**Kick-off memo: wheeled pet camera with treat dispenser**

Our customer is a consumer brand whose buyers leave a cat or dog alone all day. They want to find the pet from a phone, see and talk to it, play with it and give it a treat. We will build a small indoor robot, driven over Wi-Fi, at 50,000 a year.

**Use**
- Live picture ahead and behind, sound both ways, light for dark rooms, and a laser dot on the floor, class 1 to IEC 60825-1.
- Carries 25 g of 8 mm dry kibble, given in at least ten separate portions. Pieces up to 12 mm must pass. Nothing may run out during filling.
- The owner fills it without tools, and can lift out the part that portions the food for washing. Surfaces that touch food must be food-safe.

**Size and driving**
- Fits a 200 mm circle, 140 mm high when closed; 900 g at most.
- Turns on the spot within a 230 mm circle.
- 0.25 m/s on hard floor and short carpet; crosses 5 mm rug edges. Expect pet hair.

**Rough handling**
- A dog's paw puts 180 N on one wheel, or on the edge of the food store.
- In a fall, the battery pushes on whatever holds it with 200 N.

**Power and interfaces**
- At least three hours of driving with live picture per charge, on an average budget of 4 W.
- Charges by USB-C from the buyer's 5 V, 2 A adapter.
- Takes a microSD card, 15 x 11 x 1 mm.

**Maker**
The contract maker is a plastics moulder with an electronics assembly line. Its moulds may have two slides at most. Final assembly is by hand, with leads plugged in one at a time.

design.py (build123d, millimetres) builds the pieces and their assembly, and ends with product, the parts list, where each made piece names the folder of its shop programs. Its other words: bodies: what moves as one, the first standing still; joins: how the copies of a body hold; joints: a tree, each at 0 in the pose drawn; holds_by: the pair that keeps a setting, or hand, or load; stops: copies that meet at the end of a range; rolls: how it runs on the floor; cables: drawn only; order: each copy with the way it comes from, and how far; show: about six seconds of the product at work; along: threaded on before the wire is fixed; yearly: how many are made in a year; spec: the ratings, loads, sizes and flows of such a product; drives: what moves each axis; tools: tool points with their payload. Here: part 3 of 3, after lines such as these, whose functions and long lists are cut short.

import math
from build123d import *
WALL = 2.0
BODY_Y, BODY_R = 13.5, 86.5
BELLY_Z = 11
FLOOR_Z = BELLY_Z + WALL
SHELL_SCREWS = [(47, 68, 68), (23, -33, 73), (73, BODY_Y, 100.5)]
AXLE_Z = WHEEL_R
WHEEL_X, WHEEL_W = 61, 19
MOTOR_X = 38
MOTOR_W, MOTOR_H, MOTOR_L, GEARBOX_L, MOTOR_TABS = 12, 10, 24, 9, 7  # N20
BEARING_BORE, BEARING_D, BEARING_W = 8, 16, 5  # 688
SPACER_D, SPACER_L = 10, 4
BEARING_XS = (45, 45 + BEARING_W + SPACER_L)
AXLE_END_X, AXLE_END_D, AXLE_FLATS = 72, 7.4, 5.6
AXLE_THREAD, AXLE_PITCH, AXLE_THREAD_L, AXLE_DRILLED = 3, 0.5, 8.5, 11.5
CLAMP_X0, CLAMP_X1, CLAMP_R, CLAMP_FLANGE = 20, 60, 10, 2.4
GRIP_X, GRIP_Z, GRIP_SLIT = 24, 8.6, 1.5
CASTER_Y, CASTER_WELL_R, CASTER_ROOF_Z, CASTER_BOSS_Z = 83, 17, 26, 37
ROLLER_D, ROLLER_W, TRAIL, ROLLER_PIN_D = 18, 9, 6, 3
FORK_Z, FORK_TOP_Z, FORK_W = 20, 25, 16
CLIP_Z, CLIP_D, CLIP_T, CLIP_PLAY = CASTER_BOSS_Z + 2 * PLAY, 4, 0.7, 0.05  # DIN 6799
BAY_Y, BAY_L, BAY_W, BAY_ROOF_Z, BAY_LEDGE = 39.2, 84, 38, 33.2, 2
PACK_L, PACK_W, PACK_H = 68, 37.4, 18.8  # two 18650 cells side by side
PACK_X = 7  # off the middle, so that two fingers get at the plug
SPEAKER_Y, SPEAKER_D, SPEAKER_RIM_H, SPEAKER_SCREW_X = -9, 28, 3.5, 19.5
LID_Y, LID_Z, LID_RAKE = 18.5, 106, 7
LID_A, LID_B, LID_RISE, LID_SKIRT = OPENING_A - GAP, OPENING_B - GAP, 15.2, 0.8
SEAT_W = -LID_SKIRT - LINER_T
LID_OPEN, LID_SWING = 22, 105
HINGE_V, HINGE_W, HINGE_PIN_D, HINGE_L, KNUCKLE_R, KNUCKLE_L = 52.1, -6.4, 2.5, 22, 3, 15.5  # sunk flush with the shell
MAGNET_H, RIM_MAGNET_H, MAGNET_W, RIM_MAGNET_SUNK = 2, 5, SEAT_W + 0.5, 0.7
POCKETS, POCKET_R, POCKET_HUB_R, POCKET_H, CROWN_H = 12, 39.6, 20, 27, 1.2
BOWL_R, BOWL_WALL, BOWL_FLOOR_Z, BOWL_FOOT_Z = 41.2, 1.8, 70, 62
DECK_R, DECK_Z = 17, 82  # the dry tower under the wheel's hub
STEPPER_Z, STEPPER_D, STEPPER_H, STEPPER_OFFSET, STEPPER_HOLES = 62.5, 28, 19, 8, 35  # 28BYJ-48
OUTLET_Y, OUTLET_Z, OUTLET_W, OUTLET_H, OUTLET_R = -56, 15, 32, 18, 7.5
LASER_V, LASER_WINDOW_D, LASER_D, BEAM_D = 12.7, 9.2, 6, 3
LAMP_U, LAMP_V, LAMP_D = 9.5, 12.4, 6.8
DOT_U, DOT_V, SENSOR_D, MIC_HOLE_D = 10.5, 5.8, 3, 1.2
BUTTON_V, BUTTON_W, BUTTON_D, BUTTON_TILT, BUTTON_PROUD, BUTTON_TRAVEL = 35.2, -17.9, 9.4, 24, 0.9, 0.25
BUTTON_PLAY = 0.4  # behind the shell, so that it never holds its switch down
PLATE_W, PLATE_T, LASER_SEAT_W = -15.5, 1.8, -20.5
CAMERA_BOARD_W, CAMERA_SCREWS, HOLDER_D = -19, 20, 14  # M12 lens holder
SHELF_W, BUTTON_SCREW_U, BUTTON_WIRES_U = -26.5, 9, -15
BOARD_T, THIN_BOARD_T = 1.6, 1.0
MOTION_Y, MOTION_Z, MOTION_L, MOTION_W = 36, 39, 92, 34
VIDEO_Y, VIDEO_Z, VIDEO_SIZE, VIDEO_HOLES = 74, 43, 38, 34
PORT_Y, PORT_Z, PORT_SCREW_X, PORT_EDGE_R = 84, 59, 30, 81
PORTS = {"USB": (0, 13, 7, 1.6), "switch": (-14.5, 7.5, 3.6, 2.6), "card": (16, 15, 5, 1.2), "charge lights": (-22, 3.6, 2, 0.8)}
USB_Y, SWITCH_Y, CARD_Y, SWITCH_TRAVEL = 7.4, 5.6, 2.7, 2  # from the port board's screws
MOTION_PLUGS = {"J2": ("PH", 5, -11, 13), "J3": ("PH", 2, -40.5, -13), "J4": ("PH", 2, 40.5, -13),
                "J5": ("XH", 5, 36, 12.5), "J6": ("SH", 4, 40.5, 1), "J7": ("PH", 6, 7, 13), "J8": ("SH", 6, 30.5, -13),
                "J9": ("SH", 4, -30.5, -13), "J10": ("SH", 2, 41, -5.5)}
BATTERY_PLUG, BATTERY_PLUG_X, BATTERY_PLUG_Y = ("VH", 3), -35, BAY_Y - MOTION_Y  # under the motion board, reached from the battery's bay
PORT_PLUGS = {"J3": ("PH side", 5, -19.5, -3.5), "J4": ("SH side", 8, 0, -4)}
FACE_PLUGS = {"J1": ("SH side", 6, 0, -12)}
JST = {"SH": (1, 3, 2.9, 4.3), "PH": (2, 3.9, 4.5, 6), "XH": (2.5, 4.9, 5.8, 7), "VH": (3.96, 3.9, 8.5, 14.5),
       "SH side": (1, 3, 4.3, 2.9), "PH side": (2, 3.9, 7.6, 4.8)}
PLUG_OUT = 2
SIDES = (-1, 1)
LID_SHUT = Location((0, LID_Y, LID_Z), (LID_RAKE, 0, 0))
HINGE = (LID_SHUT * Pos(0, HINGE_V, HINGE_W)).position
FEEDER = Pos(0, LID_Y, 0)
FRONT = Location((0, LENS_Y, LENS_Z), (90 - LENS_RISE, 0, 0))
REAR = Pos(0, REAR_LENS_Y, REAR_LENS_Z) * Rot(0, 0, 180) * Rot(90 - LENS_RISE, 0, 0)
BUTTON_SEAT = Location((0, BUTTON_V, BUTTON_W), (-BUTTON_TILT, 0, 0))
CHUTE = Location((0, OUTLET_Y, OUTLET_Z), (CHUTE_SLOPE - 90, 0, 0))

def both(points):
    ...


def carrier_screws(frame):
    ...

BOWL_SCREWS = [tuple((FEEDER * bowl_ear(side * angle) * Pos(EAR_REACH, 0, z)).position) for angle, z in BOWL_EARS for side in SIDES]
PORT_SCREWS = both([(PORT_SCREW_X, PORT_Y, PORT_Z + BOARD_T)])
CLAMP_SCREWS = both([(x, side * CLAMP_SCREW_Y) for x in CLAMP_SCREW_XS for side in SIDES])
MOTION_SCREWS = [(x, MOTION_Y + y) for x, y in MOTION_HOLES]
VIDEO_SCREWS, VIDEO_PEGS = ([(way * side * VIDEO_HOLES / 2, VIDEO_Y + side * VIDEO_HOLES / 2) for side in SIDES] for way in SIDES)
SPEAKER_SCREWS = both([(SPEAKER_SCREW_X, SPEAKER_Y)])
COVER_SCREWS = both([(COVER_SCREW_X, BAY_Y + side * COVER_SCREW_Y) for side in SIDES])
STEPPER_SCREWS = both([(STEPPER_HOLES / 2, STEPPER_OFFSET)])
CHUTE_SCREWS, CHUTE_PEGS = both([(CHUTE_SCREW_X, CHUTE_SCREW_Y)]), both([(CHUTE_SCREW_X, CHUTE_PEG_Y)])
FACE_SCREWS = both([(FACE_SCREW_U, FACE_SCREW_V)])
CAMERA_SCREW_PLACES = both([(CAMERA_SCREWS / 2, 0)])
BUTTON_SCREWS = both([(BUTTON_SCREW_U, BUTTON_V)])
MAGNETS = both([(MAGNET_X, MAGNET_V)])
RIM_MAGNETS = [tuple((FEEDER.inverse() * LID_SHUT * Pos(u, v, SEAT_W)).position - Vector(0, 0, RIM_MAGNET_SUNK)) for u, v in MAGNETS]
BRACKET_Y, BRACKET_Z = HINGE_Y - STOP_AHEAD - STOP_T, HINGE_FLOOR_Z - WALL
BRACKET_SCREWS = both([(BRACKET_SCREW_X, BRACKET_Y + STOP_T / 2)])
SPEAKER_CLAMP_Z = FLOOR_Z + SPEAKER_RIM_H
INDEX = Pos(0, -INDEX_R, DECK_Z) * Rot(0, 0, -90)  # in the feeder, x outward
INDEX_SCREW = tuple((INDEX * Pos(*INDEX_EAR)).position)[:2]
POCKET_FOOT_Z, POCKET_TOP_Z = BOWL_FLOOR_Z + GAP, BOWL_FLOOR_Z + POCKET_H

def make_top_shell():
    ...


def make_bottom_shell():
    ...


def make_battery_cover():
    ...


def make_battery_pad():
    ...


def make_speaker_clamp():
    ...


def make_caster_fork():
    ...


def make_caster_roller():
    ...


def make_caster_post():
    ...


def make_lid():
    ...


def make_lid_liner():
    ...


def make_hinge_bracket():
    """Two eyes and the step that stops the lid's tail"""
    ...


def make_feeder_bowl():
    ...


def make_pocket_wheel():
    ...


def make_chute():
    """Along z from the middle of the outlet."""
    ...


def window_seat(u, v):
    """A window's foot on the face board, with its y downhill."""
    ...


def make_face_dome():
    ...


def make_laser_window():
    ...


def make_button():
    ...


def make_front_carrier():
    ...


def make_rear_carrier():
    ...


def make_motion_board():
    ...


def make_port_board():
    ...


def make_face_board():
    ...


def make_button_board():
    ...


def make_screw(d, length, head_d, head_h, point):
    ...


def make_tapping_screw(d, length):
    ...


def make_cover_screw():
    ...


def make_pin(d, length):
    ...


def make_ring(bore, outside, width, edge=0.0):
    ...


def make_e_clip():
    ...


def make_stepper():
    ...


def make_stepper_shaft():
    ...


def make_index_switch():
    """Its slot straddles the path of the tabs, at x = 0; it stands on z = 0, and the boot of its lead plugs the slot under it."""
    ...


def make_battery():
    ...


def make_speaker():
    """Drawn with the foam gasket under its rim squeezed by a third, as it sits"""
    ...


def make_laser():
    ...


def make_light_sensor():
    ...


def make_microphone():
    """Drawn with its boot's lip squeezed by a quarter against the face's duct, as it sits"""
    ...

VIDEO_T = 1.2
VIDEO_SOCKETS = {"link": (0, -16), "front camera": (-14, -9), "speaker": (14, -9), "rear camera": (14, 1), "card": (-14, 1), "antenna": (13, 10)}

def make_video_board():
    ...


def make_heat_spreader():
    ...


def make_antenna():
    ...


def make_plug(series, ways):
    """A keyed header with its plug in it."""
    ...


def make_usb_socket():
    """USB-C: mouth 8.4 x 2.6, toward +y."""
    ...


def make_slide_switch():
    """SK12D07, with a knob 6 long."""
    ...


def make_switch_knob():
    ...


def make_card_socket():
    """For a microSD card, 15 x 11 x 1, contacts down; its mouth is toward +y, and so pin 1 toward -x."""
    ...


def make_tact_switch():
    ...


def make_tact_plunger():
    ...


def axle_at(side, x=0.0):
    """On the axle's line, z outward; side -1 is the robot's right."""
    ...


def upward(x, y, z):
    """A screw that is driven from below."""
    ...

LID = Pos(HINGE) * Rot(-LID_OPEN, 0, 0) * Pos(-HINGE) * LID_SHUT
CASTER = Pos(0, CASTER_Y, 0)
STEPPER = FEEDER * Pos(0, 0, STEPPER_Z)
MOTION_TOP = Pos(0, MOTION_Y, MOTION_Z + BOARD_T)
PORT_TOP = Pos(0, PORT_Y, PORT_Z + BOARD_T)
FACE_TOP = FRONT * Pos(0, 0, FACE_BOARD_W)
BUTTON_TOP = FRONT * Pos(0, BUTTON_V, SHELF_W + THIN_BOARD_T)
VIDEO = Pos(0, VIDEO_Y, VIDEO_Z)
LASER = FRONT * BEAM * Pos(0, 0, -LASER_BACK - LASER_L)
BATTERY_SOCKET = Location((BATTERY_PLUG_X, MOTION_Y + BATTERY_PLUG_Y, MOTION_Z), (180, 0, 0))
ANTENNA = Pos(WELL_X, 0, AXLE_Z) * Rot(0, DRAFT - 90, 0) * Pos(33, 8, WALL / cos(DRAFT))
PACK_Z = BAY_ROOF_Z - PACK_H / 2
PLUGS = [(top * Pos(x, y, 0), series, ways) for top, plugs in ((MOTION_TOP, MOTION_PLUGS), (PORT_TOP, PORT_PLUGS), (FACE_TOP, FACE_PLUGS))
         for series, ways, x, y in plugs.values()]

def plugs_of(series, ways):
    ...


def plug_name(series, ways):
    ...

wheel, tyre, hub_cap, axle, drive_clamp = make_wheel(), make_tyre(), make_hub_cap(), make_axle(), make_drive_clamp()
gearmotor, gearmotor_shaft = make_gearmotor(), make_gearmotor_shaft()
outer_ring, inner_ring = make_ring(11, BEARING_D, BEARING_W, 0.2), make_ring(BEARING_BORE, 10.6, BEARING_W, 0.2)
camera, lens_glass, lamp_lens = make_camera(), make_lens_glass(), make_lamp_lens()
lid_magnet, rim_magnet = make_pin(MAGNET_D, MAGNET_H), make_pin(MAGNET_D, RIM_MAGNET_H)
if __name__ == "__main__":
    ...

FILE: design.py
    screw, long_screw, small_screw = make_tapping_screw(2.6, 8), make_tapping_screw(2.6, 12), make_tapping_screw(2, 6)
    face_screw, stepper_screw, cover_screw = make_tapping_screw(2, 10), make_tapping_screw(2.9, 6.5), make_cover_screw()
    wheel_screw, spacer = make_screw(AXLE_THREAD, 8, 5.6, 2.4, 0.36), make_ring(BEARING_BORE + 0.1, SPACER_D, SPACER_L)
    assembly = Compound(children=[
        Location() * make_bottom_shell(),  # Bottom shell-1
        Location() * make_top_shell(),  # Top shell-1
        *[upward(x, y, z - WALL) * screw for x, y, z in both(SHELL_SCREWS)],  # Shell screw
        *[axle_at(side, WHEEL_X) * wheel for side in SIDES],  # Wheel
        *[axle_at(side, WHEEL_X) * tyre for side in SIDES],  # Tyre
        *[axle_at(side, WHEEL_X) * hub_cap for side in SIDES],  # Hub cap
        *[axle_at(side, AXLE_END_X + WALL) * wheel_screw for side in SIDES],  # Wheel screw
        *[axle_at(side) * axle for side in SIDES],  # Axle
        *[axle_at(side, x) * outer_ring for side in SIDES for x in BEARING_XS],  # Bearing outer ring
        *[axle_at(side, x) * inner_ring for side in SIDES for x in BEARING_XS],  # Bearing inner ring
        *[axle_at(side, BEARING_XS[0] + BEARING_W) * spacer for side in SIDES],  # Bearing spacer
        *[axle_at(side, MOTOR_X) * gearmotor for side in SIDES],  # Gearmotor
        *[axle_at(side, MOTOR_X) * gearmotor_shaft for side in SIDES],  # Gearmotor shaft
        *[Pos(0, 0, AXLE_Z) * Rot(0, 0, 90 - 90 * side) * Rot(over, 0, 0) * drive_clamp for side in SIDES for over in (180, 0)],  # Drive clamp
        *[Pos(x, y, AXLE_Z + CLAMP_FLANGE) * long_screw for x, y in CLAMP_SCREWS],  # Clamp screw
        CASTER * make_caster_fork(),  # Caster fork-1
        CASTER * make_caster_post(),  # Caster post-1
        CASTER * Pos(0, 0, FORK_TOP_Z) * make_ring(5.3, 10, 1),  # Thrust washer-1
        CASTER * Pos(0, 0, CLIP_Z) * make_e_clip(),  # E-clip-1
        CASTER * Location((0, TRAIL, ROLLER_D / 2), (0, 90, 0)) * make_caster_roller(),  # Caster roller-1
        CASTER * Location((-FORK_W / 2, TRAIL, ROLLER_D / 2), (0, 90, 0)) * make_pin(ROLLER_PIN_D, FORK_W),  # Roller pin-1
        Pos(PACK_X, BAY_Y, PACK_Z) * make_battery(),  # Battery-1
        Pos(0, BAY_Y, FLOOR_Z) * make_battery_pad(),  # Battery pad-1
        Location() * make_battery_cover(),  # Battery cover-1
        *[upward(x, y, BELLY_Z + 0.1) * cover_screw for x, y in COVER_SCREWS],  # Cover screw
        Pos(0, SPEAKER_Y, FLOOR_Z) * make_speaker(),  # Speaker-1
        Pos(0, SPEAKER_Y, SPEAKER_CLAMP_Z) * make_speaker_clamp(),  # Speaker clamp-1
        *[Pos(x, y, SPEAKER_CLAMP_Z + WALL) * small_screw for x, y in SPEAKER_SCREWS],  # Speaker screw
        Pos(0, MOTION_Y, MOTION_Z) * make_motion_board(),  # Motion board-1
        *[Pos(x, y, MOTION_Z + BOARD_T) * small_screw for x, y in MOTION_SCREWS],  # Motion board screw
        VIDEO * make_video_board(),  # Video board-1
        VIDEO * Pos(0, -2, VIDEO_T + 1) * make_heat_spreader(),  # Heat spreader-1
        *[Pos(x, y, VIDEO_Z + VIDEO_T) * small_screw for x, y in VIDEO_SCREWS],  # Video board screw
        ANTENNA * make_antenna(),  # Antenna-1
        FRONT * make_face_dome(),  # Face-1
        *[FRONT * window_seat(side * LAMP_U, LAMP_V) * lamp_lens for side in SIDES],  # Lamp lens
        FRONT * window_seat(0, LASER_V) * make_laser_window(),  # Laser window-1
        FACE_TOP * Pos(0, 0, -THIN_BOARD_T) * make_face_board(),  # Face board-1
        FACE_TOP * Pos(-DOT_U, DOT_V, 0) * make_light_sensor(),  # Light sensor-1
        FACE_TOP * Pos(DOT_U, DOT_V, 0) * make_microphone(),  # Microphone-1
        FRONT * make_front_carrier(),  # Front carrier-1
        *[FRONT * upward(u, v, PLATE_W) * face_screw for u, v in FACE_SCREWS],  # Face screw
        LASER * make_laser(),  # Laser-1
        FRONT * make_button(),  # Button-1
        BUTTON_TOP * Pos(0, 0, -THIN_BOARD_T) * make_button_board(),  # Button board-1
        BUTTON_TOP * make_tact_switch(),  # Button switch-1
        BUTTON_TOP * make_tact_plunger(),  # Button switch plunger-1
        *[FRONT * Pos(u, v, SHELF_W + THIN_BOARD_T) * small_screw for u, v in BUTTON_SCREWS],  # Button board screw
        REAR * make_rear_carrier(),  # Rear carrier-1
        *[frame * camera for frame in (FRONT, REAR)],  # Camera
        *[frame * lens_glass for frame in (FRONT, REAR)],  # Camera lens
        *[frame * upward(u, v, CAMERA_BOARD_W - 1.2) * small_screw for frame in (FRONT, REAR) for u, v in CAMERA_SCREW_PLACES],  # Camera screw
        *[upward(x, y, z - WALL) * screw for frame in (FRONT, REAR) for x, y, z in carrier_screws(frame)],  # Carrier screw
        Pos(0, PORT_Y, PORT_Z) * make_port_board(),  # Port board-1
        PORT_TOP * Pos(PORTS["USB"][0], USB_Y, 0) * make_usb_socket(),  # USB socket-1
        PORT_TOP * Pos(PORTS["switch"][0], SWITCH_Y, 0) * make_slide_switch(),  # Main switch-1
        PORT_TOP * Pos(PORTS["switch"][0] + SWITCH_TRAVEL / 2, SWITCH_Y, 0) * make_switch_knob(),  # Main switch knob-1
        PORT_TOP * Pos(PORTS["card"][0], CARD_Y, 0) * make_card_socket(),  # Card socket-1
        *[upward(x, y, PORT_Z) * small_screw for x, y, z in PORT_SCREWS],  # Port board screw
        FEEDER * make_feeder_bowl(),  # Feeder bowl-1
        *[upward(x, y, z - WALL) * screw for x, y, z in BOWL_SCREWS],  # Bowl screw
        FEEDER * make_pocket_wheel(),  # Pocket wheel-1
        STEPPER * make_stepper(),  # Stepper-1
        STEPPER * make_stepper_shaft(),  # Stepper shaft-1
        *[STEPPER * upward(x, y, -0.8) * stepper_screw for x, y in STEPPER_SCREWS],  # Stepper screw
        FEEDER * INDEX * make_index_switch(),  # Index switch-1
        FEEDER * Pos(*INDEX_SCREW, DECK_Z + 1.6) * small_screw,  # Index screw-1
        CHUTE * make_chute(),  # Chute-1
        *[upward(x, y, BOWL_FOOT_Z - BOWL_WALL) * screw for x, y in CHUTE_SCREWS],  # Chute screw
        *[FEEDER * Pos(x, y, z - RIM_MAGNET_H) * rim_magnet for x, y, z in RIM_MAGNETS],  # Rim magnet
        FEEDER * make_hinge_bracket(),  # Hinge bracket-1
        *[FEEDER * upward(x, y, BRACKET_Z - WALL) * small_screw for x, y in BRACKET_SCREWS],  # Bracket screw
        LID * make_lid(),  # Lid-1
        LID * make_lid_liner(),  # Lid liner-1
        *[LID * Pos(u, v, MAGNET_W) * lid_magnet for u, v in MAGNETS],  # Lid magnet
        Pos(HINGE) * Location((-HINGE_L / 2, 0, 0), (0, 90, 0)) * make_pin(HINGE_PIN_D, HINGE_L),  # Hinge pin-1
        BATTERY_SOCKET * make_plug(*BATTERY_PLUG),  # Battery plug-1
        *plugs_of("PH", 2),  # Plug PH 2
        *plugs_of("PH", 5),  # Plug PH 5
        *plugs_of("PH", 6),  # Plug PH 6
        *plugs_of("XH", 5),  # Plug XH 5
        *plugs_of("SH", 2),  # Plug SH 2
        *plugs_of("SH", 4),  # Plug SH 4
        *plugs_of("SH", 6),  # Plug SH 6
        *plugs_of("PH side", 5),  # Plug PH side 5
        *plugs_of("SH side", 6),  # Plug SH side 6
        *plugs_of("SH side", 8),  # Plug SH side 8
    ])


# ---------------------------------------------------------------- product

def copies(name, *numbers):
    return [f"{name}-{n}" for n in numbers]


def several(name, count):
    return copies(name, *range(1, count + 1))


def made(folder, material, finish, **more):
    return {"folder": folder, "material": material, "finish": finish, **more}

def bought(name, finish, material, grams, **more):
    return {"bought": name, "finish": finish, "material": material, "grams": grams, **more}


def put(names, way=None, travel=40):
    return {"put": [names] if isinstance(names, str) else names, **({"from": list(way), "travel": travel} if way else {})}


def put_along(names, *moves):
    return {"put": [names] if isinstance(names, str) else names, "path": [list(move) for move in moves]}


def group(name, *steps):
    return {"group": name, "steps": list(steps)}


def spots(points):
    return [p.position if isinstance(p, Location) else Vector(p) for p in points]


def headings(points):
    return [((b - a).normalized() + (c - b).normalized()).normalized() if a != b != c else (c - a).normalized()
            for a, b, c in zip(points[:1] + points, points, points[1:] + points[-1:])]


def lead(d, colour, *points):
    """A cable through these points, all on the frame."""
    points = spots(points)
    return {"d": d, "finish": f"{colour} rubber", "through": [["frame", list(p), list(way)] for p, way in zip(points, headings(points))]}


def harness(d, colours, *points, starts=None):
    """One core of each colour, side by side along these points; starts: a terminal for each."""
    points, colours, across, sideways = spots(points), colours.split(), Vector(1, 0, 0), []
    for way in headings(points)[::-1]:
        across = (across - way * across.dot(way)).normalized()
        sideways.insert(0, across)
    return [lead(d, colour, *(starts[k:k + 1] if starts else ()), *(p + side * d * (k - (len(colours) - 1) / 2) for p, side in zip(points, sideways)))
            for k, colour in enumerate(colours)]


def into(top, plugs, name, run=5):
    """The last two points of a cable that ends in this plug."""
    series, ways, x, y = plugs[name]
    depth, height = JST[series][2:]
    return [top * (Pos(x, y - depth / 2 - PLUG_OUT - more, height / 2) if "side" in series else Pos(x, y, height + PLUG_OUT + more))
            for more in (run, 0)]


def to_motion(name, run=4):
    return into(MOTION_TOP, MOTION_PLUGS, name, run)


def to_video(name, run=4):
    return [VIDEO * Pos(*VIDEO_SOCKETS[name], VIDEO_T + 3 + more) for more in (run, 0)]


UP, DOWN, LEFT, RIGHT, AHEAD = (0, 0, 1), (0, 0, -1), (1, 0, 0), (-1, 0, 0), (0, -1, 0)
LOOK, REAR_LOOK, LID_UP = Plane(FRONT).z_dir, Plane(REAR).z_dir, Plane(LID).z_dir
WHITE, BLACK = "#f1f1f1 plastic", "#161616 plastic"
GEARMOTOR = "N20 geared DC motor 3 V 0.6 W, spur gearbox 210:1, 60 rpm, with suppression capacitor"
STEPPER_NAME = "28BYJ-48 geared stepper motor 5 V 0.5 W, gearbox 64:1"
CAMERA = "camera module 4 MP, M12 lens 3.6 mm, 3.3 V 0.3 W"
TACT, SLIDE = "tact switch 5.2 x 5.2 x 1.5, 12 V 50 mA", "slide switch SK12D07, SPDT, side knob 6 mm, 12 V 0.3 A"
PLUG_COPIES = [f"{plug_name(series, ways)}-{sum(kind == [series, ways] for _, *kind in PLUGS[:k + 1])}" for k, (_, series, ways) in enumerate(PLUGS)]
MOTION_PLUG_COPIES, PORT_PLUG_COPIES, FACE_PLUG_COPIES = PLUG_COPIES[:len(MOTION_PLUGS)], PLUG_COPIES[len(MOTION_PLUGS):-1], PLUG_COPIES[-1:]
DRIVES = [("right", 1, RIGHT), ("left", 2, LEFT)]
TOP_LIFT = 110  # the top shell stands so high over its place while its leads are plugged in


def drive_steps(name, n, out):
    back, bearing = Vector(out) * -1, lambda k: put([f"Bearing outer ring-{k}", f"Bearing inner ring-{k}"], out)
    return [group(f"{name} axle", put(f"Axle-{n}"),
                  bearing(2 * n - 1), put(f"Bearing spacer-{n}", out), bearing(2 * n),
                  put([f"Gearmotor-{n}", f"Gearmotor shaft-{n}"], back, 20)),
            group(f"{name} drive", put(f"Drive clamp-{2 * n - 1}"), put(f"@{name} axle", UP, 20), put(f"Drive clamp-{2 * n}", UP, 20)),
            put_along(f"@{name} drive", back * 17, (0, 0, 80))]


def wheel_steps(name, n, out):
    return [group(f"{name} wheel", put(f"Wheel-{n}"), {**put(f"Tyre-{n}"), "in_place": "poured"}),  # the tyre is moulded on
            put(f"@{name} wheel", out), put(f"Wheel screw-{n}", out, 20), put(f"Hub cap-{n}", out, 25)]


product = {
    "name": "Wheeled pet camera with treat dispenser",
    "yearly": 50000,
    "pieces": {
        "Top shell": made("top_shell", "ABS", WHITE),
        "Bottom shell": made("bottom_shell", "ABS", WHITE),
        "Lid": made("lid", "ABS", WHITE),
        "Lid liner": made("lid_liner", "ABS", "#3c3c3c plastic"),
        "Hinge bracket": made("hinge_bracket", "ABS", BLACK),
        "Battery cover": made("battery_cover", "ABS", WHITE),
        "Battery pad": made("battery_pad", "foam", "black foam"),
        "Speaker clamp": made("speaker_clamp", "ABS", BLACK),
        "Wheel": made("wheel", "ABS", BLACK),
        "Tyre": made("tyre", "TPE", "black rubber"),
        "Hub cap": made("hub_cap", "ABS", BLACK),
        "Axle": made("axle", "zinc", "zinc", threads=[{"male": False, "d": AXLE_THREAD, "pitch": AXLE_PITCH, "from": [0, 0, AXLE_END_X],
                                                       "to": [0, 0, AXLE_END_X - AXLE_THREAD_L]}]),
        "Drive clamp": made("drive_clamp", "ABS", BLACK),
        "Caster fork": made("caster_fork", "acetal (POM)", WHITE),
        "Caster roller": made("caster_roller", "acetal (POM)", BLACK),
        "Caster post": made("caster_post", "cold-heading steel C10C", "zinc steel"),
        "Feeder bowl": made("feeder_bowl", "ABS", BLACK),
        "Pocket wheel": made("pocket_wheel", "PP", BLACK),
        "Chute": made("chute", "PP", "#d8d8d8 plastic"),
        "Face": made("face", "PC", "#0c0c0c plastic"),
        "Lamp lens": made("lamp_lens", "PC", "#e4e03c plastic"),
        "Laser window": made("laser_window", "PC", "#262626 plastic"),
        "Button": made("button", "PC", "#14a0f0 plastic"),
        "Front carrier": made("front_carrier", "ABS", BLACK),
        "Rear carrier": made("rear_carrier", "ABS", BLACK),
        "Motion board": made("motion_board", "FR4", "green plastic"),
        "Port board": made("port_board", "FR4", "green plastic"),
        "Face board": made("face_board", "FR4", "black plastic"),
        "Button board": made("button_board", "FR4", "green plastic"),
        "Gearmotor": bought(GEARMOTOR, "steel", "steel", 9.5),
        "Gearmotor shaft": bought(GEARMOTOR, "steel", "steel", 0.6),
        "Bearing outer ring": {"bought": "BEARING 688"},
        "Bearing inner ring": {"bought": "BEARING 688"},
        "Bearing spacer": bought("bearing spacer 8 x 10 x 4", "steel", "steel", 0.8),
        "Stepper": bought(STEPPER_NAME, "steel", "steel", 33),
        "Stepper shaft": bought(STEPPER_NAME, "brass", "brass", 1.5),
        "Index switch": bought("slotted optical switch with lead and boot, 3.2 mm slot, diode 1.2 V 10 mA", BLACK, "plastic", 1),
        "Battery": bought("lithium-ion battery pack 1S2P 18650, 3.7 V 4800 mAh, with protection circuit and NTC thermistor", "#2a6fd0 plastic",
                          "plastic", 98),
        "Speaker": bought("speaker 28 mm with foam gasket, 8 ohm 1 W", BLACK, "steel", 7),
        "Camera": bought(CAMERA, BLACK, "plastic", 7),
        "Camera lens": bought(CAMERA, "#5a48c8 plastic", "glass", 0.3),
        "Laser": bought("laser module 6 mm, 650 nm, class 1 even with a driver fault, 0.2 mW, 3 to 5 V 20 mA", "brass", "brass", 1.5),
        "Light sensor": bought("phototransistor 3 mm on spacer, 3.3 V", "#f0eedc plastic", "plastic", 0.2),
        "Microphone": bought("electret microphone 4 mm in rubber boot, 3.3 V", BLACK, "plastic", 0.3),
        "Video board": bought("IP camera board 38 x 38, two sensor inputs, H.265, 2.4 GHz Wi-Fi, audio amplifier, 5 V 1.5 W",
                              "green plastic", "FR4", 11),
        "Heat spreader": bought("heat sink 17 x 17 x 5 with thermal tape", "aluminium", "aluminium", 2.1),
        "Antenna": bought("self-adhesive 2.4 GHz antenna 30 x 10", BLACK, "plastic", 0.5),
        "Button switch": bought(TACT, "steel", "steel", 0.1),
        "Button switch plunger": bought(TACT, "brass", "brass", 0.02),
        "Main switch": bought(SLIDE, "steel", "steel", 0.3),
        "Main switch knob": bought(SLIDE, BLACK, "plastic", 0.03),
        "USB socket": bought("USB-C socket, power only, 5 V 3 A", "steel", "steel", 0.7),
        "Card socket": bought("microSD card socket, push-push", "steel", "steel", 0.6),
        "Battery plug": bought("JST VH 3-way header with plug, 10 A", "#eee8d8 plastic", "PA6", 1.8),
        **{plug_name(series, ways): bought(f"JST {series} {ways}-way header with plug", "#eee8d8 plastic", "PA6", 0.1 * ways)
           for _, series, ways in PLUGS},
        **{name: {"bought": "TAPPING 2.6x8"} for name in ("Shell screw", "Carrier screw", "Bowl screw", "Chute screw")},
        **{name: {"bought": "TAPPING 2x6"} for name in ("Speaker screw", "Motion board screw", "Video board screw", "Button board screw",
                                                        "Camera screw", "Port board screw", "Index screw", "Bracket screw")},
        "Clamp screw": {"bought": "TAPPING 2.6x12"},
        "Face screw": {"bought": "TAPPING 2x10"},
        "Stepper screw": {"bought": "TAPPING 2.9x6.5"},
        "Cover screw": bought("countersunk thread-forming screw 2.6 x 8", "zinc steel", "steel", 0.3,
                              threads=[{"male": True, "d": 2.6, "pitch": -1.1, "from": [0, 0, -1.3], "to": [0, 0, -8]}]),
        "Wheel screw": bought("pan-head screw M3 x 8, cross recess, with nylon locking patch", "zinc steel", "steel", 0.8,
                              threads=[{"male": True, "d": AXLE_THREAD, "pitch": AXLE_PITCH, "from": [0, 0, 0], "to": [0, 0, -8]}]),
        # The knurls of both pins and of the caster's post stand 0.2 over size; they are drawn plain
        "Hinge pin": bought("hinge pin 2.5 x 22, one end knurled", "steel", "stainless steel 304", 0.85),
        "Roller pin": bought("axle pin 3 x 16, one end knurled", "steel", "stainless steel 304", 0.9),
        "Thrust washer": {"bought": "NYLON M5"},
        "E-clip": {"bought": "DIN6799 4"},
        "Rim magnet": {"bought": "MAGNET 4x5"},
        "Lid magnet": {"bought": "MAGNET 4x2"},
    },
    "bodies": {
        "frame": ["Bottom shell-1"],
        **{f"{name} wheel": [f"{piece}-{n}" for piece in ("Wheel", "Tyre", "Hub cap", "Wheel screw", "Axle", "Bearing spacer", "Gearmotor shaft")]
           + copies("Bearing inner ring", 2 * n - 1, 2 * n) for name, n, _ in DRIVES},
        "pocket wheel": ["Pocket wheel-1", "Stepper shaft-1"],
        "lid": ["Lid-1", "Lid liner-1", *several("Lid magnet", 2)],
        "caster": ["Caster fork-1", "Caster post-1", "Thrust washer-1", "E-clip-1", "Roller pin-1"],
        "roller": ["Caster roller-1"],
        "button": ["Button-1", "Button switch plunger-1"],
        "switch knob": ["Main switch knob-1"],
    },
    "joins": [
        *([f"Hub cap-{n}", f"Wheel-{n}", "snap"] for n in (1, 2)),
        *([f"Tyre-{n}", f"Wheel-{n}", "overmould"] for n in (1, 2)),
        *([f"Bearing inner ring-{k}", f"Axle-{(k + 1) // 2}", "press"] for k in (1, 2, 3, 4)),
        *([f"Gearmotor shaft-{n}", f"Axle-{n}", "glue"] for n in (1, 2)),  # retaining compound takes the play out of the flat
        *([f"Drive clamp-{2 * n - 1}", f"Drive clamp-{2 * n}", "press"] for n in (1, 2)),  # by their dowels
        # The pocket wheel slips over the shaft's flats and stands on the bowl's collar; the shut lid keeps it down, and it lifts out for washing
        ["Pocket wheel-1", "Stepper shaft-1", "rests"],
        ["Caster post-1", "Caster fork-1", "press"], ["Roller pin-1", "Caster fork-1", "press"],
        ["Hinge pin-1", "Hinge bracket-1", "press"],
        ["Lid liner-1", "Lid-1", "weld"],  # ultrasonic; the ridge of 0.3 that melts away is left off
        *([name, "Feeder bowl-1", "glue"] for name in several("Rim magnet", 2)),  # under a lip, which takes the lid's pull
        ["Face-1", "Top shell-1", "glue"], ["Laser-1", "Front carrier-1", "glue"],
        *([f"Camera lens-{n}", f"Camera-{n}", "glue"] for n in (1, 2)),  # as the camera's maker sets it
        ["Battery pad-1", "Battery cover-1", "glue"], ["Antenna-1", "Bottom shell-1", "glue"], ["Heat spreader-1", "Video board-1", "glue"],
        *([name, "Motion board-1", "solder"] for name in (*MOTION_PLUG_COPIES, "Battery plug-1")),
        *([name, "Port board-1", "solder"] for name in (*PORT_PLUG_COPIES, "USB socket-1", "Main switch-1", "Card socket-1")),
        *([name, "Face board-1", "solder"] for name in (*FACE_PLUG_COPIES, "Light sensor-1", "Microphone-1")),
        ["Button switch-1", "Button board-1", "solder"],
    ],
    "joints": [
        *({"name": f"{name} wheel", "type": "hinge", "on": "frame", "moves": f"{name} wheel", "at": [out[0] * WHEEL_X, 0, AXLE_Z], "axis": LEFT}
          for name, _, out in DRIVES),
        {"name": "pocket wheel", "type": "hinge", "on": "frame", "moves": "pocket wheel", "at": [0, LID_Y, BOWL_FLOOR_Z], "axis": UP},
        # Shut, two pairs of magnets hold the lid with 3 N at its lip; open, it leans on its stop, 18 degrees past its balance.
        {"name": "lid", "type": "hinge", "on": "frame", "moves": "lid", "at": list(HINGE), "axis": RIGHT,
         "range": [-LID_OPEN, LID_SWING - LID_OPEN], "holds_by": "posed"},
        # The caster's post and both faces of its thrust washer take silicone grease, so that it swivels on a smooth floor.
        {"name": "caster", "type": "hinge", "on": "frame", "moves": "caster", "at": [0, CASTER_Y, CASTER_ROOF_Z], "axis": UP},
        {"name": "roller", "type": "hinge", "on": "caster", "moves": "roller", "at": [0, CASTER_Y + TRAIL, ROLLER_D / 2], "axis": LEFT},
        {"name": "button", "type": "slide", "on": "frame", "moves": "button", "at": list((FRONT * BUTTON_SEAT).position), "axis": list(-LOOK),
         "range": [-BUTTON_PLAY, BUTTON_TRAVEL], "holds_by": ["Button switch plunger-1", "Button switch-1"]},
        {"name": "main switch", "type": "slide", "on": "frame", "moves": "switch knob",
         "at": [PORTS["switch"][0], PORT_Y + SWITCH_Y, PORT_Z + BOARD_T + PORTS["switch"][3]], "axis": RIGHT, "range": [0, SWITCH_TRAVEL],
         "holds_by": ["Main switch knob-1", "Main switch-1"]},
    ],
    "stops": [
        {"joint": "lid", "at": -LID_OPEN, "between": ["Lid liner-1", "Feeder bowl-1"]},
        {"joint": "lid", "at": LID_SWING - LID_OPEN, "between": ["Lid liner-1", "Hinge bracket-1"]},
        {"joint": "button", "at": -BUTTON_PLAY, "between": ["Button-1", "Top shell-1"]},
        {"joint": "button", "at": BUTTON_TRAVEL, "between": ["Button switch plunger-1", "Button switch-1"]},
        *({"joint": "main switch", "at": end, "between": ["Main switch knob-1", "Main switch-1"]} for end in (0, SWITCH_TRAVEL)),
    ],
    "drives": [
        *({"joint": f"{name} wheel", "by": [f"Gearmotor-{n}", f"Gearmotor shaft-{n}"], "rated": 0.06, "peak": 0.17, "speed": 360, "brake": False}
          for name, n, _ in DRIVES),
        {"joint": "pocket wheel", "by": ["Stepper-1", "Stepper shaft-1"], "rated": 0.034, "peak": 0.05, "speed": 60, "brake": False},
    ],
    "tools": [{"on": "Pocket wheel-1", "at": [0, LID_Y, BOWL_FLOOR_Z + POCKET_H / 2], "payload_kg": 0.025}],
    "rolls": {"along": AHEAD, "wheels": [["right wheel", "Tyre-1"], ["left wheel", "Tyre-2"], ["roller", "Caster roller-1"]]},
    # Rails: USB 5 V from a 2 A adapter, through a 2 A resettable fuse (port board) and J2: 0.6 A for the charger and, while it is plugged in,
    # 1.3 A at most for the step-up converter; 1.2 A in all with only the cameras on. Two lights at the tail (by J2) show charging and full.
    # Battery 3.0 to 4.2 V by BT1, with its thermistor and a 5 A fuse: 1.1 A while it drives, 3.3 A at worst (empty cells, both wheels held, all else on).
    # The main switch (by J2) works two MOSFETs that cut off the wheels and the step-up converter, and so all drives.
    # Wheel motors straight from the cells (DRV8833, J3 and J4, pulsed down to 3 V, 0.67 A each at the current limit).
    # 5 V from the step-up converter, 1.03 A at most: stepper (ULN2003, J5, 0.2 A), video board with its cameras and speaker (J7, 0.69 A, with the
    # serial line and the microphone), lamps (J8), laser (J10) and the button's light (J9), these three by the ULN2003 (0.09 A), and the 3.3 V rail.
    # 3.3 V 50 mA: controller, index switch (J6), light sensor and microphone (J8), button (J9).
    # The video board feeds both cameras, the speaker, the card socket and the antenna. The controller stops wheels and laser 0.5 s after the last command,
    # and ramps the wheels at 1.5 m/s2, under half of what lifts the caster.
    # Each of the nine leads from the top shell reaches its socket with 15 to spare while the shell is lifted by TOP_LIFT. Their loops are then laid
    # behind the fences, beside the bowl and beside the caster's well. The battery unplugs in its bay.
    # Leads are drawn to their plugs' middle, not core by core to each pin, and without the hot-melt that relieves their solder joints
    "cables": [
        *harness(1.4, "red black white", (PACK_X - PACK_L / 2, 33, 28), (-31, 31, 30), (-37, 26, 30), (-39, 22.5, 24.5), (-37.5, 25, 17),
                 (-34.5, 32, 16), (-34, 36, 18), BATTERY_SOCKET * Pos(0, 0, JST["VH"][3] + PLUG_OUT)),
        *(core for side, name in zip(SIDES, ("J3", "J4"))
          for core in harness(0.8, "red black", (side * 7, 0, 53), (side * 8.5, 0, 56), (side * 13, 0, 57), (side * 19, 0, 54.2),
                              (side * GRIP_X, 0, AXLE_Z + GRIP_Z),
                              (side * 28, 0.5, 55), (side * 33, 6, 58.5), (side * 38, 19.5, 57), *to_motion(name),
                              starts=[axle_at(side, MOTOR_X - MOTOR_L - 1.5) * Pos(side * x, 0, 0) for x in (MOTOR_TABS / 2, -MOTOR_TABS / 2)])),
        *harness(0.9, "red orange yellow grey blue", STEPPER * Pos(0, STEPPER_OFFSET + 17, -4), (3, 49, 60), (10, 57, 61), (22, 62, 61), (35, 60, 68),
                 (41, 57, 82), (49, 50, 94), (56, 38, 86), (50, 41, 71), (39, 47, 64), *to_motion("J5", 6)),
        *harness(0.6, "red black yellow white", FEEDER * INDEX * Pos(0, 0, -BOWL_WALL - 1), (0, 8, 70), (-2, 9, 58), (-7, 9, 43), (-5, 9, 28),
                 (6, 10, 27), (10, 10, 40), (12, 10, 51), (18, 11, 59), (32, 13, 63), (45, 18, 67), (49, 28, 71), (46, 36, 67), *to_motion("J6", 6)),
        *harness(0.7, "red black yellow green white black", *to_motion("J7", 3)[::-1], (5.5, 50.5, 56), (1.5, 55.5, 57), *to_video("link")),
        *harness(0.6, "red blue orange yellow white black", *into(FACE_TOP, FACE_PLUGS, "J1", 3)[::-1], (3, -62, 33), (16, -58, 30), (28, -50, 37),
                 (34, -40, 42), (36, -31, 36), (34, -25, 22), (33, -17, 26), (34, -20, 42), (34, -14, 53), (33, 2, 60), (31, 19, 58),
                 *to_motion("J8")),
        *harness(0.6, "red black", LASER, LASER * Pos(1.5, 0, -4), (7, -29, 73), (18, -25, 68), (29, -25, 62), (38, -27, 52), (42, -31, 36),
                 (48, -27, 24), (54, -19, 31), (51, -18, 48), (48, -10, 59), (47, 10, 62), (42, 28, 58), *to_motion("J10")),
        *harness(0.6, "yellow black blue red", BUTTON_TOP * Pos(BUTTON_WIRES_U, -0.8, -THIN_BOARD_T), BUTTON_TOP * Pos(BUTTON_WIRES_U - 1, -1, -4),
                 (-19, -23, 83), (-26, -22, 69), (-34, -25, 57), (-39, -30, 41), (-44, -29, 23), (-53, -20, 27), (-49, -19, 46), (-43, -13, 57),
                 (-35, 3, 65), (-31, 20, 60), *to_motion("J9")),
        *harness(1, "red black yellow orange green", *into(PORT_TOP, PORT_PLUGS, "J3", 4)[::-1], (-22, 60, 63), (-32, 55, 70), (-41, 55, 83),
                 (-49, 47, 89), (-54, 35, 81), (-49, 35, 66), (-38, 41, 61), (-24, 47, 64), (-14, 49, 60), *to_motion("J2", 5)),
        *harness(0.5, "grey " * 8, *into(PORT_TOP, PORT_PLUGS, "J4", 3)[::-1], (-1, 67, 62), (-8, 62, 60), (-23, 66, 56), (-31, 66, 47),
                 (-34, 62, 32), (-31, 68, 20), (-29, 78, 26), (-32, 80, 39), (-30, 73, 56), (-17, 74, 58), *to_video("card", 3)),
        *harness(1, "grey black", FRONT * Pos(0, 4, CAMERA_BOARD_W - 2.4), FRONT * Pos(-3, 4, CAMERA_BOARD_W - 6), (-11, -37, 57), (-24, -42, 54),
                 (-34, -40, 47), (-37, -31, 36), (-27, -22, 27), (-20, -18, 40), (-19, -12, 52), (-20, 1, 57), (-21, 18, 55), (-22, 41, 54),
                 (-16, 56, 58), (-14.5, 63, 55), *to_video("front camera")),
        *harness(1, "grey black", REAR * Pos(0, 4, CAMERA_BOARD_W - 2.4), REAR * Pos(-3, 3, CAMERA_BOARD_W - 6), (11, 62, 76), (22, 64, 69),
                 (28, 67, 54), (32, 64, 39), (34, 65, 19), (31, 77, 25), (32, 79, 38), (31, 73, 56), (17, 74, 61), *to_video("rear camera")),
        *harness(0.8, "red black", (6, SPEAKER_Y + 4, FLOOR_Z + 6.4), (9, 0.5, 25.5), (14, 10.5, 36), (16, 17.5, 43), (17.5, 27, 49.5),
                 (18, 45, 55.5), (16, 56.5, 58), (14.5, 62.5, 55.5), *to_video("speaker")),
        lead(1.1, "black", ANTENNA * Pos(0, 13, 0.4), (54.5, 28, 74.5), (50.5, 45, 64), (40, 62.5, 58), (31.5, 74, 57.5), (15.5, 83, 55.5),
             *to_video("antenna", 5)),
    ],
    "order": [
        put("Bottom shell-1"),
        group("caster", put("Caster fork-1"), put("Caster post-1", DOWN), put("Caster roller-1", DOWN, 20), put("Roller pin-1", LEFT, 20),
              put("Thrust washer-1", UP, 20)),  # post and washer greased
        put("@caster", DOWN), put("E-clip-1", RIGHT, 10),
        put("Speaker-1", UP, 100), put("Speaker clamp-1", UP, 100), put(several("Speaker screw", 2), UP, 100),
        *(step for drive in DRIVES for step in drive_steps(*drive)),
        put(several("Clamp screw", 8), UP, 70),
        group("motion board", put("Motion board-1"), put(MOTION_PLUG_COPIES, UP, 10), put("Battery plug-1", DOWN, 10)),
        put("@motion board", UP, 70), put(several("Motion board screw", 4), UP, 70),
        put("Video board-1", UP, 70), put(several("Video board screw", 2), UP, 70), put("Heat spreader-1", UP, 70),
        put_along("Antenna-1", (-10, 0, 0), (0, 0, 40)),
        group("face board", put("Face board-1"), put([*FACE_PLUG_COPIES, "Light sensor-1", "Microphone-1"], LOOK, 15)),
        group("button board", put("Button board-1"), put(["Button switch-1", "Button switch plunger-1"], LOOK, 10)),
        group("face", put("Face-1"), put([*several("Lamp lens", 2), "Laser window-1"], -LOOK, 20), put("@face board", -LOOK, 20),
              put("Front carrier-1", -LOOK, 20), put(several("Face screw", 2), -LOOK, 20), put("Laser-1", -Plane(LASER).z_dir, 25),
              put(["Camera-1", "Camera lens-1"], -LOOK, 35), put(copies("Camera screw", 1, 2), -LOOK, 15),
              put("@button board", LOOK, 30), put(several("Button board screw", 2), LOOK, 30)),
        group("rear camera", put("Rear carrier-1"), put(["Camera-2", "Camera lens-2"], -REAR_LOOK, 30),
              put(copies("Camera screw", 3, 4), -REAR_LOOK, 15)),
        group("port board", put("Port board-1"), put([*PORT_PLUG_COPIES, "USB socket-1", "Card socket-1"], UP, 10),
              put(["Main switch-1", "Main switch knob-1"], UP, 10)),
        group("feeder", put("Feeder bowl-1"), put(several("Rim magnet", 2), DOWN, 45), put("Index switch-1", UP, 35), put("Index screw-1", UP, 35),
              put(["Stepper-1", "Stepper shaft-1"], DOWN, 20), put(several("Stepper screw", 2), DOWN, 30),
              put("Chute-1", DOWN, 20), put(several("Chute screw", 2), DOWN, 60)),
        group("lid", put("Lid liner-1"), put(several("Lid magnet", 2), LID_UP, 10), put("Lid-1", LID_UP, 20)),
        group("hinge", put("Hinge bracket-1"), put("@lid", UP), put("Hinge pin-1", LEFT, 30)),
        group("top", put("Top shell-1"), put_along("Button-1", LOOK * -14, (0, 0, -90)),
              put_along("@face", LOOK * -22, (0, 0, -90)), put(copies("Carrier screw", 1, 2), DOWN, 60),
              put_along("@feeder", (0, 0, -3.5), (0, 5.8, -2.5), (0, 0, -100)), put(several("Bowl screw", 4), DOWN, 90),
              put("Pocket wheel-1", UP, 60), put("@hinge", UP), put(several("Bracket screw", 2), DOWN, 80),
              put_along("@rear camera", REAR_LOOK * -6, (0, 0, -90)), put(copies("Carrier screw", 3, 4), DOWN, 70),
              put_along("@port board", (0, -6, 0), (0, 0, -50)), put(several("Port board screw", 2), DOWN, 50)),
        put("@top", UP, TOP_LIFT), put(several("Shell screw", 6), DOWN, 100),
        put("Battery-1", DOWN),
        group("battery cover", put("Battery cover-1"), put("Battery pad-1", UP, 10)),
        put("@battery cover", DOWN, 20), put(several("Cover screw", 4), DOWN, 20),
        *(step for drive in DRIVES for step in wheel_steps(*drive)),
    ],
    "show": [
        {"move": {"lid": 60}, "seconds": 0.8},
        {"move": {"pocket wheel": 90}, "seconds": 1.2},
        {"move": {"lid": -LID_OPEN}, "seconds": 0.8},
        {"move": {"button": BUTTON_TRAVEL}, "light": True, "seconds": 0.3},
        {"move": {"button": 0, "roll": 300}, "seconds": 1.6},
        {"move": {"pocket wheel": 120}, "seconds": 0.6},
        {"move": {"roll": 0, "lid": 0}, "seconds": 1.4},
    ],
    # Nine pockets of 6.9 ml and two of 6.6 hold about 25 g of 8 mm kibble, or 21 g of 10 mm. Each is 13 clear at its mouth and at least 14.8 at its exit; the drop hole is 13.5 clear, the chute 15.
    # The controller turns one pocket a portion, rocks the wheel 2 degrees to break an arch, and backs off and tries again if the index stays out.
    "spec": {"size": [2 * BODY_R, 2 * BODY_R, None], "grams": 800, "volts": 3.7, "watts": 4,
             "flows": [{"of": "kibble", "in": [0, LID_Y - POCKET_R + 8.5, POCKET_TOP_Z + 1], "out": [0, OUTLET_Y, OUTLET_Z],
                        "open": {"pocket wheel": 360 / POCKETS}, "shut": {"pocket wheel": 0}, "bore": 12}],
             "loads": [*({"on": f"Axle-{n}", "newtons": 180, "way": UP, "at": [out[0] * (WHEEL_X + WHEEL_W / 2), 0, AXLE_Z]} for _, n, out in DRIVES),
                       {"on": "Feeder bowl-1", "newtons": 180, "way": DOWN, "at": list((LID_SHUT * Pos(LID_A - 1.5, 0, SEAT_W)).position)},
                       {"on": "Battery cover-1", "newtons": 200, "way": DOWN, "at": [PACK_X, BAY_Y, FLOOR_Z]}]},
}
